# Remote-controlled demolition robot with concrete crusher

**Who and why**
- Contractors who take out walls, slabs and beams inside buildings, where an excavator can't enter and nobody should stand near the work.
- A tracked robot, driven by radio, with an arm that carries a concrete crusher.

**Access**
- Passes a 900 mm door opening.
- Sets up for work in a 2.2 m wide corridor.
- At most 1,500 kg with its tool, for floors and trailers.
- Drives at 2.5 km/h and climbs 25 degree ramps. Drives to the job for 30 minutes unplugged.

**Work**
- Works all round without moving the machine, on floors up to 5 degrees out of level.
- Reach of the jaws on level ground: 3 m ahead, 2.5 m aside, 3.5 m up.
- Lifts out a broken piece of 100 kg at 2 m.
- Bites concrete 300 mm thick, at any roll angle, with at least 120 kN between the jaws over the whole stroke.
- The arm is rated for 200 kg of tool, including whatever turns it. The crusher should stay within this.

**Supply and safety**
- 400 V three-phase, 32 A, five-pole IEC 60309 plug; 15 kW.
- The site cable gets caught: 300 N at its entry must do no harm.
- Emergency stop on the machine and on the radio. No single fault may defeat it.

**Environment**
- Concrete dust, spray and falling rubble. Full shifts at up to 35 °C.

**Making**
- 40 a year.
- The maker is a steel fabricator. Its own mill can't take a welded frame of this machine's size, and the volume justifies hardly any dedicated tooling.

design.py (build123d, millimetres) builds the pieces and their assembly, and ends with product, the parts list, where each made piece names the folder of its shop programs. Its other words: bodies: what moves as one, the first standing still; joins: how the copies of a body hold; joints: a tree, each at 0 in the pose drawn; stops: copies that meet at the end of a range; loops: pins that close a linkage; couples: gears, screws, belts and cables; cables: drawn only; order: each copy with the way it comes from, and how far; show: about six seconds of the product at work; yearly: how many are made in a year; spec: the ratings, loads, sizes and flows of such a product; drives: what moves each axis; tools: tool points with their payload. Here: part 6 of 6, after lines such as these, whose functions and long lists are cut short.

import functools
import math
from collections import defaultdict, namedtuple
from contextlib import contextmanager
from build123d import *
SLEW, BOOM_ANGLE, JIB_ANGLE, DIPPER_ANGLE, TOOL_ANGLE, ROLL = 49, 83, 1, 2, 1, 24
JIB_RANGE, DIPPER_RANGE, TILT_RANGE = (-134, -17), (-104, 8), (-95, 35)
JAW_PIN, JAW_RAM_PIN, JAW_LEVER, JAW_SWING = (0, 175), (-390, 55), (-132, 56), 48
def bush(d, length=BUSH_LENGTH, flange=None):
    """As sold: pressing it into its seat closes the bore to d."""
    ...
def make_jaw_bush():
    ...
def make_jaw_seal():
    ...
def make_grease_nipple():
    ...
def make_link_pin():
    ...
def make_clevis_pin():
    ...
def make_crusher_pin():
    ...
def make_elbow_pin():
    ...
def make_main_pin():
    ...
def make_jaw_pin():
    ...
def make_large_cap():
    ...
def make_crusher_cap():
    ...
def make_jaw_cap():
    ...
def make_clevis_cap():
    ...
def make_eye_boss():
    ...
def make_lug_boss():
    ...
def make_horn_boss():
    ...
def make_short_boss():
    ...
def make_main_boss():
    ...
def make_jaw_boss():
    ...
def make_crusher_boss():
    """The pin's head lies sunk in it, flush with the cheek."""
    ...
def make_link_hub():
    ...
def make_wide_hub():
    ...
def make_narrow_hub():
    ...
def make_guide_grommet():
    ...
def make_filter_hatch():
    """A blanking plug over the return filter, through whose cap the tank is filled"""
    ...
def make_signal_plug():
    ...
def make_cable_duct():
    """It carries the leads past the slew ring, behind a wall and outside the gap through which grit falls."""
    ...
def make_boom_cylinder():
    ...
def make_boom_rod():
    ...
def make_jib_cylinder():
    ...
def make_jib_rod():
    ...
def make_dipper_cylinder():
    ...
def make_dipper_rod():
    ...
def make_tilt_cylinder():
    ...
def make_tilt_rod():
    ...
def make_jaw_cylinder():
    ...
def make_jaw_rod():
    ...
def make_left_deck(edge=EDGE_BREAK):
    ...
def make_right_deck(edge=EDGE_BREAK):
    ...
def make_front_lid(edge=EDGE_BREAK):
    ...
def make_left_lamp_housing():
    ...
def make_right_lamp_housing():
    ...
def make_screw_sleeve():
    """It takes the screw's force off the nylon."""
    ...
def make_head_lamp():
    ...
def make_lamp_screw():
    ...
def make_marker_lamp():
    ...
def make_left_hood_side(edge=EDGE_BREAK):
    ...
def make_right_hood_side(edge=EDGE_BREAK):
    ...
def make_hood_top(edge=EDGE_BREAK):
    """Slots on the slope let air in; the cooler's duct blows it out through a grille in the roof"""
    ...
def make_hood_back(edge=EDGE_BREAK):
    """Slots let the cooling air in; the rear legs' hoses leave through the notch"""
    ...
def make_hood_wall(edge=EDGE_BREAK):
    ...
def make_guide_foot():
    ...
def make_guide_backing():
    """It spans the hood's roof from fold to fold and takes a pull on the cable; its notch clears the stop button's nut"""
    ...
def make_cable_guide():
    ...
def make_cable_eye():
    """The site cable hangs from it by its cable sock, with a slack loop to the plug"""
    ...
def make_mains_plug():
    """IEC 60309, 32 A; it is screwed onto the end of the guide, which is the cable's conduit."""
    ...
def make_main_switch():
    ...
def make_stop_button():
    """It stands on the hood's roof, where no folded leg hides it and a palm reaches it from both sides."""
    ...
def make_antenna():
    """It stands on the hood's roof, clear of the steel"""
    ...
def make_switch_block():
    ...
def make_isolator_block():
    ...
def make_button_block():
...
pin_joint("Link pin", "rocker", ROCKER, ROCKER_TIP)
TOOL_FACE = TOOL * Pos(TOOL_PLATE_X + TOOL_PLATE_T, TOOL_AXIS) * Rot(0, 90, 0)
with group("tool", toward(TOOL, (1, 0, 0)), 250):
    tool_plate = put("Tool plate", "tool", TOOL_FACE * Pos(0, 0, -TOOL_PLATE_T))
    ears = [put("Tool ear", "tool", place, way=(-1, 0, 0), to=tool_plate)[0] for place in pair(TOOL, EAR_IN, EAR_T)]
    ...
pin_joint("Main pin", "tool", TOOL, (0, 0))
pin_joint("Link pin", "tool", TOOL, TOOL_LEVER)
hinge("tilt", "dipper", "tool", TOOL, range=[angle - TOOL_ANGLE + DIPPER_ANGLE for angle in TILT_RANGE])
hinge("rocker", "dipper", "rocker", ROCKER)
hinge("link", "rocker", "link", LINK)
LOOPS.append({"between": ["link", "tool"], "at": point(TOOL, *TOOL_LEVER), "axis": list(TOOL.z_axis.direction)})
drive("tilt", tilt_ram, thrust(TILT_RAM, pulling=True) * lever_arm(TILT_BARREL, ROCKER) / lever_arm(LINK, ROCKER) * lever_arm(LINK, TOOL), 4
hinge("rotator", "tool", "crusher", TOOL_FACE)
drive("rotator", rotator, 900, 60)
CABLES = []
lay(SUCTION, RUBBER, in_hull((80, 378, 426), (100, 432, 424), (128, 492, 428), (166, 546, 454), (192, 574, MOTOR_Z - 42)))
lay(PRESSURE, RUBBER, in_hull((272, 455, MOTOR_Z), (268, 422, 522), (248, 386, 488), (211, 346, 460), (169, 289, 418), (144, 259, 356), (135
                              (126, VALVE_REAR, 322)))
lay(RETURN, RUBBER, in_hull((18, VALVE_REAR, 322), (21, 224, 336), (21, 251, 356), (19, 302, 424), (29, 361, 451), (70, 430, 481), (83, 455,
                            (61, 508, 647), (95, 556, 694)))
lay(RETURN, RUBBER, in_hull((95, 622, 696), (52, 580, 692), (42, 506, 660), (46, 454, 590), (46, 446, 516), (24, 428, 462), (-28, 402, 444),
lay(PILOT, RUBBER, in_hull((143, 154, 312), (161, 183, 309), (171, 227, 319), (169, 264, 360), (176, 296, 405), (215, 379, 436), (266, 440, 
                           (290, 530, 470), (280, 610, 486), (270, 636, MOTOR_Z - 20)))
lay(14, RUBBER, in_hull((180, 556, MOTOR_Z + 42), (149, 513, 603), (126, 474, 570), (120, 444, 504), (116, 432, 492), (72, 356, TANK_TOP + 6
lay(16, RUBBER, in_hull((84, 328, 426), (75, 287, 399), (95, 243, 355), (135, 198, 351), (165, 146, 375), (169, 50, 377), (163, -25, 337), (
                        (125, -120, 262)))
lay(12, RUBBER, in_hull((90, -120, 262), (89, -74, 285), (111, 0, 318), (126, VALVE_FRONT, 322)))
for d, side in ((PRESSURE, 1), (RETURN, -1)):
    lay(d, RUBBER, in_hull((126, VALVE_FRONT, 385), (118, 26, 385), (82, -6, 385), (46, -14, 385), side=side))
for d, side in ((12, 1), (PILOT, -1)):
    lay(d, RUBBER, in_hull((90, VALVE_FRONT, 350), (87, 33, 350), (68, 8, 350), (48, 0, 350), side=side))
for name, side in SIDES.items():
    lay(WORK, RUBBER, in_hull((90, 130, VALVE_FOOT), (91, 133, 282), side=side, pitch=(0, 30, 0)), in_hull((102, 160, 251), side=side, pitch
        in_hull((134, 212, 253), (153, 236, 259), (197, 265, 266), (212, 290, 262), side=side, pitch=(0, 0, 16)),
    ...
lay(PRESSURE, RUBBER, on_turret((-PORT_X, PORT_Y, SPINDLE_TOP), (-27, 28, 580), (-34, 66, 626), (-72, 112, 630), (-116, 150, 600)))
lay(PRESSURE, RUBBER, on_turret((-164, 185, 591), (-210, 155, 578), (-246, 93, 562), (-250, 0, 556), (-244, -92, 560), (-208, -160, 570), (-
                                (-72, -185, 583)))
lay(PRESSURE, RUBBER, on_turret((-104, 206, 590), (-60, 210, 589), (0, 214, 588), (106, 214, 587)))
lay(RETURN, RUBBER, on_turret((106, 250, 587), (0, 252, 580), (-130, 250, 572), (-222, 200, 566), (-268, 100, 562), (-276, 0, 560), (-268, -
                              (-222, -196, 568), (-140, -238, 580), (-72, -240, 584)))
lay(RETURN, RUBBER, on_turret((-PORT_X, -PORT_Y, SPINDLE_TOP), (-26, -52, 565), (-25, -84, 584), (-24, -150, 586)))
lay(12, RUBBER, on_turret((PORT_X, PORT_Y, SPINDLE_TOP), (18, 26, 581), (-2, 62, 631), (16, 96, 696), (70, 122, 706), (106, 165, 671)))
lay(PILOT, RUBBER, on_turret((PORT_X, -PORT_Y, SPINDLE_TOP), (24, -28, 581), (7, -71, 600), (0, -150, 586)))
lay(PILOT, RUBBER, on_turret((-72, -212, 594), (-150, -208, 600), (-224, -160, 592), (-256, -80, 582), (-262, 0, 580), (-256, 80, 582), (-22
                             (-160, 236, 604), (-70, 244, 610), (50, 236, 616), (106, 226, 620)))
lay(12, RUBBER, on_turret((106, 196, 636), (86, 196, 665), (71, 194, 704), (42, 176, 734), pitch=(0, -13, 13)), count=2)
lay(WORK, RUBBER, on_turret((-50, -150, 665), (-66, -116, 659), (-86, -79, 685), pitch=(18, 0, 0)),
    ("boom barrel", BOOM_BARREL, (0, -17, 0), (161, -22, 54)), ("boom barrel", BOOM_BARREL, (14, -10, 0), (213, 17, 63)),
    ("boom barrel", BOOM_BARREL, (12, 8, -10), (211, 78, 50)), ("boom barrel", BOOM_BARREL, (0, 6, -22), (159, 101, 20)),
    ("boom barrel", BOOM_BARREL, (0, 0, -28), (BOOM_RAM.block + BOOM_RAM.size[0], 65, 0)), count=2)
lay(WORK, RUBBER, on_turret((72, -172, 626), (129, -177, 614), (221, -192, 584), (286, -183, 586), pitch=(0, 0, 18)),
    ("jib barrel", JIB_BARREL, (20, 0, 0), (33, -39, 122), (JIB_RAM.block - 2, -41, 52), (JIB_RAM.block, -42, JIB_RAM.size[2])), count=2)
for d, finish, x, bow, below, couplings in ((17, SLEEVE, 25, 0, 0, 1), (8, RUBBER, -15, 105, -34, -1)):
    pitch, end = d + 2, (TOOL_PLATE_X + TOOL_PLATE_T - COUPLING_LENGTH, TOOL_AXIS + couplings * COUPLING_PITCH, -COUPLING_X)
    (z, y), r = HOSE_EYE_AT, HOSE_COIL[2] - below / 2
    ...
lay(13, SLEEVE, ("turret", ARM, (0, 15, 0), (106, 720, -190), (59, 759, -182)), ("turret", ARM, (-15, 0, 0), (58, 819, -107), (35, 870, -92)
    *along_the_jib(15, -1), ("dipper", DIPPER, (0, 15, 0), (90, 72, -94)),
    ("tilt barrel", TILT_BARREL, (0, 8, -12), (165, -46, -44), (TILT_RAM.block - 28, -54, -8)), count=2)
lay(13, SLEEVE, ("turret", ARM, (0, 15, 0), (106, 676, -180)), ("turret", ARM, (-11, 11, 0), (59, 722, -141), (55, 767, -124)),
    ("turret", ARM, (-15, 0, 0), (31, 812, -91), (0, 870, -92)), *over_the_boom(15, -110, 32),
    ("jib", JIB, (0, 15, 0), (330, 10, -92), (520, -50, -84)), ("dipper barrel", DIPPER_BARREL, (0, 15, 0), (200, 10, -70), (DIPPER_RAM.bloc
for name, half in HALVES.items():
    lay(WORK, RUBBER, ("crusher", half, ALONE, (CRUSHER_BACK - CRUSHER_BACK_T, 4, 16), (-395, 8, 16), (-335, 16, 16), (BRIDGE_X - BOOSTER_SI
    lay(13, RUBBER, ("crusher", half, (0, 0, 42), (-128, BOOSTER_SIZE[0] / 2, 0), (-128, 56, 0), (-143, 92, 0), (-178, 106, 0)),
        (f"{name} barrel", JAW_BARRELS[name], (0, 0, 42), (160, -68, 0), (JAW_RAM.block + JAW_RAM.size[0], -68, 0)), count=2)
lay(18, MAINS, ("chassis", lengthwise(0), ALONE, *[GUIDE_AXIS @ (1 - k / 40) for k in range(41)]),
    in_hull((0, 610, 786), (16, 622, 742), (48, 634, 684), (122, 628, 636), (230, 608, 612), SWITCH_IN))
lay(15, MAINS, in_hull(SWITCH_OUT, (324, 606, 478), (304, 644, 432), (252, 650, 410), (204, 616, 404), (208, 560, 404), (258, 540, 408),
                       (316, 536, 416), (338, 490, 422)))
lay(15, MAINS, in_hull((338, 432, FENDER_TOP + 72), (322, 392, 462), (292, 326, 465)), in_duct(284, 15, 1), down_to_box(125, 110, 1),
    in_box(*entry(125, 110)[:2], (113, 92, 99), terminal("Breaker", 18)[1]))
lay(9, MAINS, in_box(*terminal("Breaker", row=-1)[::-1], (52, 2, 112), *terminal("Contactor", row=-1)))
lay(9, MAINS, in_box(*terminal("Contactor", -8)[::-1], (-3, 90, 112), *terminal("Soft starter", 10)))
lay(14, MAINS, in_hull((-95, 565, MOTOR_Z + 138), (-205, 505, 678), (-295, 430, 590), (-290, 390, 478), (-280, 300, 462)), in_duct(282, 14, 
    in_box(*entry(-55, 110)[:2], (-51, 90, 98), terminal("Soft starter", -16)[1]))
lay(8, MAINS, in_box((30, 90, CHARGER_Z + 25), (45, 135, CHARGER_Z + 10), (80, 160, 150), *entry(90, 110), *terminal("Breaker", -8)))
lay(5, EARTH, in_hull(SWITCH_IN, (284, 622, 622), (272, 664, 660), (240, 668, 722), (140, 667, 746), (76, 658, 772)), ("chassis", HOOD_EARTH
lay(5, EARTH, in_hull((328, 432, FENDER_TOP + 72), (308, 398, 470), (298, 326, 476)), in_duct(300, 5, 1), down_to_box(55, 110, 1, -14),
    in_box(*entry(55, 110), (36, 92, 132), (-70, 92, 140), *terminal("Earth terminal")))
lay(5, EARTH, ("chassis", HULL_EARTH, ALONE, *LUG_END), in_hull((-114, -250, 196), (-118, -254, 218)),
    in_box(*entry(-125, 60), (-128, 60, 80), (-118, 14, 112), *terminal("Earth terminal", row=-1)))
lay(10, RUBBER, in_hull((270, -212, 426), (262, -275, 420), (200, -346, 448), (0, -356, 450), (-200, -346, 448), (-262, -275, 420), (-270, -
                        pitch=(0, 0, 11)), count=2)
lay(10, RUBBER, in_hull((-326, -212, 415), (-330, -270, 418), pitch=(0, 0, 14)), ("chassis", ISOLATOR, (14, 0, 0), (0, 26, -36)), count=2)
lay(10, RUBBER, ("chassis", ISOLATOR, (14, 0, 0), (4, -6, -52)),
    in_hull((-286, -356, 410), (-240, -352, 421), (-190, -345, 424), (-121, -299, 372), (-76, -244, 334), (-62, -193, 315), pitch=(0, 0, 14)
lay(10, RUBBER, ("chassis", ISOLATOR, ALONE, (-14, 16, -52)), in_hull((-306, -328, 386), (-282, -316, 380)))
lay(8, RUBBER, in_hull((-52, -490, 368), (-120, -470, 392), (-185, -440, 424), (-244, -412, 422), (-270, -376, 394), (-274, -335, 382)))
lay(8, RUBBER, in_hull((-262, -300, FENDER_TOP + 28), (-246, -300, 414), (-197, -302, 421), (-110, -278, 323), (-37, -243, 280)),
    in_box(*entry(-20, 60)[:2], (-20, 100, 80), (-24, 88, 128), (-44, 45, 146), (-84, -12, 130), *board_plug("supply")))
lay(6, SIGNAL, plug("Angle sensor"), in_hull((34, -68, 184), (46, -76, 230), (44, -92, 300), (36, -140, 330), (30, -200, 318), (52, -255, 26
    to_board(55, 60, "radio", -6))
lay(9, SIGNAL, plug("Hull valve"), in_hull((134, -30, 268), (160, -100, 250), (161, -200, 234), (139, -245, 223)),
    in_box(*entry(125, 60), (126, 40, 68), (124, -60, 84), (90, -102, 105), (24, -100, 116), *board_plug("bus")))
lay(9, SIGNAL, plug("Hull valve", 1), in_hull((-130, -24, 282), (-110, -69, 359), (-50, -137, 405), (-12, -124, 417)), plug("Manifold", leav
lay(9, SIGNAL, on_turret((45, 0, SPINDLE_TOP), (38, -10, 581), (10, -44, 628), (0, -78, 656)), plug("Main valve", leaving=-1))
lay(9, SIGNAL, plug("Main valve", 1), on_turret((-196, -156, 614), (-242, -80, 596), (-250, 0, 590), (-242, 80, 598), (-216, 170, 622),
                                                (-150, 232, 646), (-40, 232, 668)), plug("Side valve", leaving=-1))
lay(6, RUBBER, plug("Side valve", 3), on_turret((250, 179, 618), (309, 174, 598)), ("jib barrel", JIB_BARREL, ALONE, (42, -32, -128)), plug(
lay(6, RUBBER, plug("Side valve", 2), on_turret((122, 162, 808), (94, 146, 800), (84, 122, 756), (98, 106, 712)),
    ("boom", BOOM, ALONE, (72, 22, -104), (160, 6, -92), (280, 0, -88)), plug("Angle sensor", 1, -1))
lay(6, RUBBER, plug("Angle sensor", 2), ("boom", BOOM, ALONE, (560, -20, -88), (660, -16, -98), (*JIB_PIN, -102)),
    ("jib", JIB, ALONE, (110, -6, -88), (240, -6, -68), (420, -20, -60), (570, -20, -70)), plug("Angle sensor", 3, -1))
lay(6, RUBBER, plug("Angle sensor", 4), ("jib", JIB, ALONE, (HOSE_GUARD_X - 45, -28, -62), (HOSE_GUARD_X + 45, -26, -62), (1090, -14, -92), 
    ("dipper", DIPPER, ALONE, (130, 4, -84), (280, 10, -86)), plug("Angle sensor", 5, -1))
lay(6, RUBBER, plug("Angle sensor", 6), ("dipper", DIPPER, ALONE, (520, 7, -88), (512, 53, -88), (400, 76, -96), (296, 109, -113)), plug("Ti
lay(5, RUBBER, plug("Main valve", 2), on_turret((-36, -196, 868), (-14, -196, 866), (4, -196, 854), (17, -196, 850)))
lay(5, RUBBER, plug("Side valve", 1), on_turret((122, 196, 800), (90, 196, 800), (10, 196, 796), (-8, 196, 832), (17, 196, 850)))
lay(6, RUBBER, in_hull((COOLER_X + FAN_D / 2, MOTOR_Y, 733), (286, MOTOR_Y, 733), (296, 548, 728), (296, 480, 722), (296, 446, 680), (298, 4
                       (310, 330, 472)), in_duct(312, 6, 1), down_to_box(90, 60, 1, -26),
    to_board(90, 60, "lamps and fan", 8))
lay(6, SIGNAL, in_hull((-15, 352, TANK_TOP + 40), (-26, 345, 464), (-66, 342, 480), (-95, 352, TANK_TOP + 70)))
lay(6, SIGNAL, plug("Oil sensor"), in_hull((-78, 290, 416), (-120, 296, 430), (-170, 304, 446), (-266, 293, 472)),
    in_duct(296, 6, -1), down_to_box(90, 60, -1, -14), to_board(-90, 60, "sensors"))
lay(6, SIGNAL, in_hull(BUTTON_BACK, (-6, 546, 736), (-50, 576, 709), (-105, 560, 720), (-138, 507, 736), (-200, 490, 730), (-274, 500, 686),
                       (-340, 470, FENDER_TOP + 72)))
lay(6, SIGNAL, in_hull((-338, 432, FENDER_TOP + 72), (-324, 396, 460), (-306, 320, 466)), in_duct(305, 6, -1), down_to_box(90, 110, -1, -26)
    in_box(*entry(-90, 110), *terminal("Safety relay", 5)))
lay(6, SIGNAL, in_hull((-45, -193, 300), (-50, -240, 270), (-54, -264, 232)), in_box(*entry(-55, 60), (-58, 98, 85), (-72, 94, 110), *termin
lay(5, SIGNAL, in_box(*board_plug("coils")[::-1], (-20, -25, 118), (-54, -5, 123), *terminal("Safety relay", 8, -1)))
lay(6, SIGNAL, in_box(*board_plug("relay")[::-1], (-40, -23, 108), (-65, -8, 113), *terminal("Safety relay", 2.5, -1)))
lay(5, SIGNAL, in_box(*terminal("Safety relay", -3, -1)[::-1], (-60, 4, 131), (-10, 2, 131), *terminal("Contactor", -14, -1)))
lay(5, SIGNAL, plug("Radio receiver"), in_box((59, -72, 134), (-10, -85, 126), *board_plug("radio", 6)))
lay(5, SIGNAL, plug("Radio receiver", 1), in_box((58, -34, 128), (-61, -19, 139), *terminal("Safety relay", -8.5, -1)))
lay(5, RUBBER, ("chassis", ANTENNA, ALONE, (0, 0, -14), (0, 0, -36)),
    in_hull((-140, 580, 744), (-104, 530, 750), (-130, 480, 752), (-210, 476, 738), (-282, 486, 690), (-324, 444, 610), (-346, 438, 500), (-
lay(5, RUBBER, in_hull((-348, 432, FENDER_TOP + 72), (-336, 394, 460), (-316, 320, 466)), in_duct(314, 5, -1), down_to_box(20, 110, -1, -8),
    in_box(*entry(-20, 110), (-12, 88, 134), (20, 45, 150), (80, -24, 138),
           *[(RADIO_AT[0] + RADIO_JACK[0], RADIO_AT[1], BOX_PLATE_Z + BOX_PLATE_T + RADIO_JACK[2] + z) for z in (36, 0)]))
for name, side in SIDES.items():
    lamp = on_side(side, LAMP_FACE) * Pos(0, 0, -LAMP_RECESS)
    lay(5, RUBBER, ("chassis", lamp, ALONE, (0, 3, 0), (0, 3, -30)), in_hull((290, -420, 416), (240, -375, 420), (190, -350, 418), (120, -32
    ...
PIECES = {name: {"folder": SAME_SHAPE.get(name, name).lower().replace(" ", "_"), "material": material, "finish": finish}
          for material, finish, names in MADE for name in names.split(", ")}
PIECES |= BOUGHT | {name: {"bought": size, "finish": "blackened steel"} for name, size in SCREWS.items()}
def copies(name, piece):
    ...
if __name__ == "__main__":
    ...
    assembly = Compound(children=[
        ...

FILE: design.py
        *copies("Earth terminal", make_earth_terminal()),  # Earth terminal
        *copies("Safety relay", make_safety_relay()),  # Safety relay
        *copies("Soft starter", make_soft_starter()),  # Soft starter
        *copies("Contactor", make_contactor()),  # Contactor
        *copies("Breaker", make_breaker()),  # Breaker
        *copies("Cap screw M4x6", screw("ISO4762 M4x6")),  # Cap screw M4x6
        *copies("Radio receiver", make_radio_receiver()),  # Radio receiver
        *copies("Cap screw M4x8", screw("ISO4762 M4x8")),  # Cap screw M4x8
        *copies("Board spacer", make_board_spacer()),  # Board spacer
        *copies("Control board", make_control_board()),  # Control board
        *copies("Cap screw M3x6", screw("ISO4762 M3x6")),  # Cap screw M3x6
        *copies("Box lid", make_box_lid()),  # Box lid
        *copies("Charger", make_charger()),  # Charger
        *copies("Battery", make_battery()),  # Battery
        *copies("Large lock nut", lock_nut(8)),  # Large lock nut
        *copies("Hood connector", make_hood_connector()),  # Hood connector
        *copies("Cap screw M6x16", screw("ISO4762 M6x16")),  # Cap screw M6x16
        *copies("Fuse box", make_fuse_box()),  # Fuse box
        *copies("Tank shell", make_tank_shell()),  # Tank shell
        *copies("Tank end", make_tank_end()),  # Tank end
        *copies("Drain boss", make_drain_boss()),  # Drain boss
        *copies("Tank lid", make_tank_lid()),  # Tank lid
        *copies("Drain plug", make_drain_plug()),  # Drain plug
        *copies("Port ring", make_port_ring()),  # Port ring
        *copies("Return filter", make_return_filter()),  # Return filter
        *copies("Suction strainer", make_suction_strainer()),  # Suction strainer
        *copies("Oil sensor", make_oil_sensor()),  # Oil sensor
        *copies("Rubber mount", make_rubber_mount()),  # Rubber mount
        *copies("Motor", make_motor()),  # Motor
        *copies("Motor rotor", make_motor_rotor()),  # Motor rotor
        *copies("Pump", make_pump()),  # Pump
        *copies("Pump rotor", make_pump_rotor()),  # Pump rotor
        *copies("Check valve", make_check_valve()),  # Check valve
        *copies("Oil cooler", make_oil_cooler()),  # Oil cooler
        *copies("Cooler leg", make_cooler_leg()),  # Cooler leg
        *copies("Cap screw M8x16", screw("ISO4762 M8x16")),  # Cap screw M8x16
        *copies("Cooler duct", make_cooler_duct()),  # Cooler duct
        *copies("Screw sleeve", make_screw_sleeve()),  # Screw sleeve
        *copies("Button screw M6x16", screw("ISO7380 M6x16")),  # Button screw M6x16
        *copies("Duct seal", make_duct_seal()),  # Duct seal
        *copies("Cap screw M8x12", screw("ISO4762 M8x12")),  # Cap screw M8x12
        *copies("Toothed ring", make_toothed_ring()),  # Toothed ring
        *copies("Outer ring", make_outer_ring()),  # Outer ring
        *copies("Cap screw M12x50", screw("ISO4762 M12x50")),  # Cap screw M12x50
        *copies("Cable duct", make_cable_duct()),  # Cable duct
        *copies("Hood top", make_hood_top()),  # Hood top
        *copies("Guide backing", make_guide_backing()),  # Guide backing
        *copies("Left hood side", make_left_hood_side()),  # Left hood side
        *copies("Right hood side", make_right_hood_side()),  # Right hood side
        *copies("Hood back", make_hood_back()),  # Hood back
        *copies("Hood wall", make_hood_wall()),  # Hood wall
        *copies("Guide grommet", make_guide_grommet()),  # Guide grommet
        *copies("Main switch", make_main_switch()),  # Main switch
        *copies("Panel nut", make_panel_nut()),  # Panel nut
        *copies("Switch block", make_switch_block()),  # Switch block
        *copies("Stop button", make_stop_button()),  # Stop button
        *copies("Button block", make_button_block()),  # Button block
        *copies("Antenna", make_antenna()),  # Antenna
        *copies("Marker lamp", make_marker_lamp()),  # Marker lamp
        *copies("Cable guide", make_cable_guide()),  # Cable guide
        *copies("Guide foot", make_guide_foot()),  # Guide foot
        *copies("Cable eye", make_cable_eye()),  # Cable eye
        *copies("Mains plug", make_mains_plug()),  # Mains plug
        *copies("Left lamp housing", make_left_lamp_housing()),  # Left lamp housing
        *copies("Head lamp", make_head_lamp()),  # Head lamp
        *copies("Lamp screw", make_lamp_screw()),  # Lamp screw
        *copies("Left deck", make_left_deck()),  # Left deck
        *copies("Right lamp housing", make_right_lamp_housing()),  # Right lamp housing
        *copies("Isolator block", make_isolator_block()),  # Isolator block
        *copies("Right deck", make_right_deck()),  # Right deck
        *copies("Filter hatch", make_filter_hatch()),  # Filter hatch
        *copies("Front lid", make_front_lid()),  # Front lid
        *copies("Turret plate", make_turret_plate()),  # Turret plate
        *copies("Rear lug", make_rear_lug()),  # Rear lug
        *copies("Lug boss", make_lug_boss()),  # Lug boss
        *copies("Front lug", make_front_lug()),  # Front lug
        *copies("Boom lug", make_boom_lug()),  # Boom lug
        *copies("Turret boss", make_main_boss()),  # Turret boss
        *copies("Slew motor", make_slew_motor()),  # Slew motor
        *copies("Slew shaft", make_slew_shaft()),  # Slew shaft
        *copies("Pinion", make_pinion()),  # Pinion
        *copies("Cap screw M12x40", screw("ISO4762 M12x40")),  # Cap screw M12x40
        *copies("Manifold fork", make_manifold_fork()),  # Manifold fork
        *copies("Access plug", make_access_plug()),  # Access plug
        *copies("Grease nipple", make_grease_nipple()),  # Grease nipple
        *copies("Boom side", make_boom_side()),  # Boom side
        *copies("Boom back", make_boom_back()),  # Boom back
        *copies("Boom belly", make_boom_belly()),  # Boom belly
        *copies("Boom stop", make_boom_stop()),  # Boom stop
        *copies("Sensor pad", make_sensor_pad()),  # Sensor pad
        *copies("Main boss", make_main_boss()),  # Main boss
        *copies("Eye boss", make_eye_boss()),  # Eye boss
        *copies("Wide hub", make_wide_hub()),  # Wide hub
        *copies("Bush 40", bush(40)),  # Bush 40
        *copies("Main pin", make_main_pin()),  # Main pin
        *copies("Large cap", make_large_cap()),  # Large cap
        *copies("Sunk screw M10x25", screw("ISO10642 M10x25")),  # Sunk screw M10x25
        *copies("Boom cylinder", make_boom_cylinder()),  # Boom cylinder
        *copies("Boom rod", make_boom_rod()),  # Boom rod
        *copies("Jib side", make_jib_side()),  # Jib side
        *copies("Jib back", make_jib_back()),  # Jib back
        *copies("Jib belly", make_jib_belly()),  # Jib belly
        *copies("Hose guard", make_hose_guard()),  # Hose guard
        *copies("Hose loop", make_hose_loop()),  # Hose loop
        *copies("Jib boss", make_horn_boss()),  # Jib boss
        *copies("Narrow hub", make_narrow_hub()),  # Narrow hub
        *copies("Elbow pin", make_elbow_pin()),  # Elbow pin
        *copies("Jib cylinder", make_jib_cylinder()),  # Jib cylinder
        *copies("Jib rod", make_jib_rod()),  # Jib rod
        *copies("Dipper side", make_dipper_side()),  # Dipper side
        *copies("Dipper back", make_dipper_back()),  # Dipper back
        *copies("Dipper belly", make_dipper_belly()),  # Dipper belly
        *copies("Dipper chin", make_dipper_chin()),  # Dipper chin
        *copies("Hose eye", make_hose_eye()),  # Hose eye
        *copies("Link hub", make_link_hub()),  # Link hub
        *copies("Bus terminator", make_signal_plug()),  # Bus terminator
        *copies("Dipper cylinder", make_dipper_cylinder()),  # Dipper cylinder
        *copies("Dipper rod", make_dipper_rod()),  # Dipper rod
        *copies("Cage tray", make_cage_tray()),  # Cage tray
        *copies("Cage wall", make_cage_wall()),  # Cage wall
        *copies("Cage hoop", make_cage_hoop()),  # Cage hoop
        *copies("Cage rail", make_cage_rail()),  # Cage rail
        *copies("Roof tab", make_roof_tab()),  # Roof tab
        *copies("Cage shield", make_cage_shield()),  # Cage shield
        *copies("Side valve", make_side_valve()),  # Side valve
        *copies("Pressure filter", make_pressure_filter()),  # Pressure filter
        *copies("Cap screw M8x25", screw("ISO4762 M8x25")),  # Cap screw M8x25

        *copies("Cage roof", make_cage_roof()),  # Cage roof
        *copies("Work lamp", make_work_lamp()),  # Work lamp
        *copies("Lamp lens", make_lamp_lens()),  # Lamp lens
        *copies("Lock nut", lock_nut(6)),  # Lock nut
        *copies("Main valve", make_main_valve()),  # Main valve
        *copies("Tilt cylinder", make_tilt_cylinder()),  # Tilt cylinder
        *copies("Tilt rod", make_tilt_rod()),  # Tilt rod
        *copies("Tilt guard", make_tilt_guard()),  # Tilt guard
        *copies("Rocker", make_rocker()),  # Rocker
        *copies("Short boss", make_short_boss()),  # Short boss
        *copies("Link pin", make_link_pin()),  # Link pin
        *copies("Link plate", make_link_plate()),  # Link plate
        *copies("Tool plate", make_tool_plate()),  # Tool plate
        *copies("Tool ear", make_tool_ear()),  # Tool ear
        *copies("Rotator", make_rotator()),  # Rotator
        *copies("Rotator head", make_rotator_head()),  # Rotator head
        *copies("Hose coupling", make_hose_coupling()),  # Hose coupling
        *copies("Crusher back", make_crusher_back()),  # Crusher back
        *copies("Crusher cheek", make_crusher_cheek()),  # Crusher cheek
        *copies("Crusher doubler", make_crusher_doubler()),  # Crusher doubler
        *copies("Jaw boss", make_jaw_boss()),  # Jaw boss
        *copies("Crusher heel", make_crusher_heel()),  # Crusher heel
        *copies("Crusher boss", make_crusher_boss()),  # Crusher boss
        *copies("Crusher spine", make_crusher_spine()),  # Crusher spine
        *copies("Crusher bridge", make_crusher_bridge()),  # Crusher bridge
        *copies("Crusher roof", make_crusher_roof()),  # Crusher roof
        *copies("Cap screw M16x40", screw("ISO4762 M16x40")),  # Cap screw M16x40
        *copies("Intensifier", make_intensifier()),  # Intensifier
        *copies("Jaw", make_jaw()),  # Jaw
        *copies("Jaw bush", make_jaw_bush()),  # Jaw bush
        *copies("Jaw seal", make_jaw_seal()),  # Jaw seal
        *copies("Bush 50", bush(50)),  # Bush 50
        *copies("Tooth", make_tooth()),  # Tooth
        *copies("Jaw cylinder", make_jaw_cylinder()),  # Jaw cylinder
        *copies("Jaw rod", make_jaw_rod()),  # Jaw rod
        *copies("Clevis pin", make_clevis_pin()),  # Clevis pin
        *copies("Clevis cap", make_clevis_cap()),  # Clevis cap
        *copies("Crusher pin", make_crusher_pin()),  # Crusher pin
        *copies("Crusher cap", make_crusher_cap()),  # Crusher cap
        *copies("Jaw pin", make_jaw_pin()),  # Jaw pin
        *copies("Jaw cap", make_jaw_cap()),  # Jaw cap
    ])

product = {
    "name": "Remote demolition robot with concrete crusher",
    "yearly": 40,
    "pieces": PIECES,
    "bodies": BODIES,
    "joins": JOINS,
    "joints": JOINTS,
    "stops": [{"joint": "jib", "at": angle - JIB_ANGLE + BOOM_ANGLE, "between": ["Jib side-1", f"Boom stop-{k}"]} for k, angle in enumerate(JIB_RANGE, 1)],
    "loops": LOOPS,
    "couples": COUPLES,
    "drives": DRIVES,
    # The links reach further than the feet allow with a load: the controller's moment limit ends the working reach
    "tools": [{"on": "Tool plate-1", "at": point(TOOL_FACE, 0, 0), "payload_kg": 200}],
    "cables": CABLES,
    "order": GROUPS + BENCHES[0],
    "show": [
        {"move": {"slew": -49, "boom": -8, "jib": 14, "dipper": -35, "tilt": -15, "rotator": 66}, "seconds": 2},
        {"move": {"upper jaw": JAW_SWING, "lower jaw": JAW_SWING}, "seconds": 1},
        {"move": {"boom": 40, "jib": -5, "dipper": -90, "tilt": -25, "rotator": -24}, "seconds": 1.5},
        {"move": {"upper jaw": 0, "lower jaw": 0, "rear right leg": 60, "left track": 90, "right track": 90}, "seconds": 0.8},
        {"move": {"rear right leg": 0, "left track": 180, "right track": 180}, "seconds": 0.6},
        {"move": {"slew": 0, "boom": 0, "jib": 0, "dipper": 0, "tilt": 0, "rotator": 0}, "seconds": 1.6},
    ],
    "spec": {"grams": 1450000, "volts": 400, "watts": 15000},
}
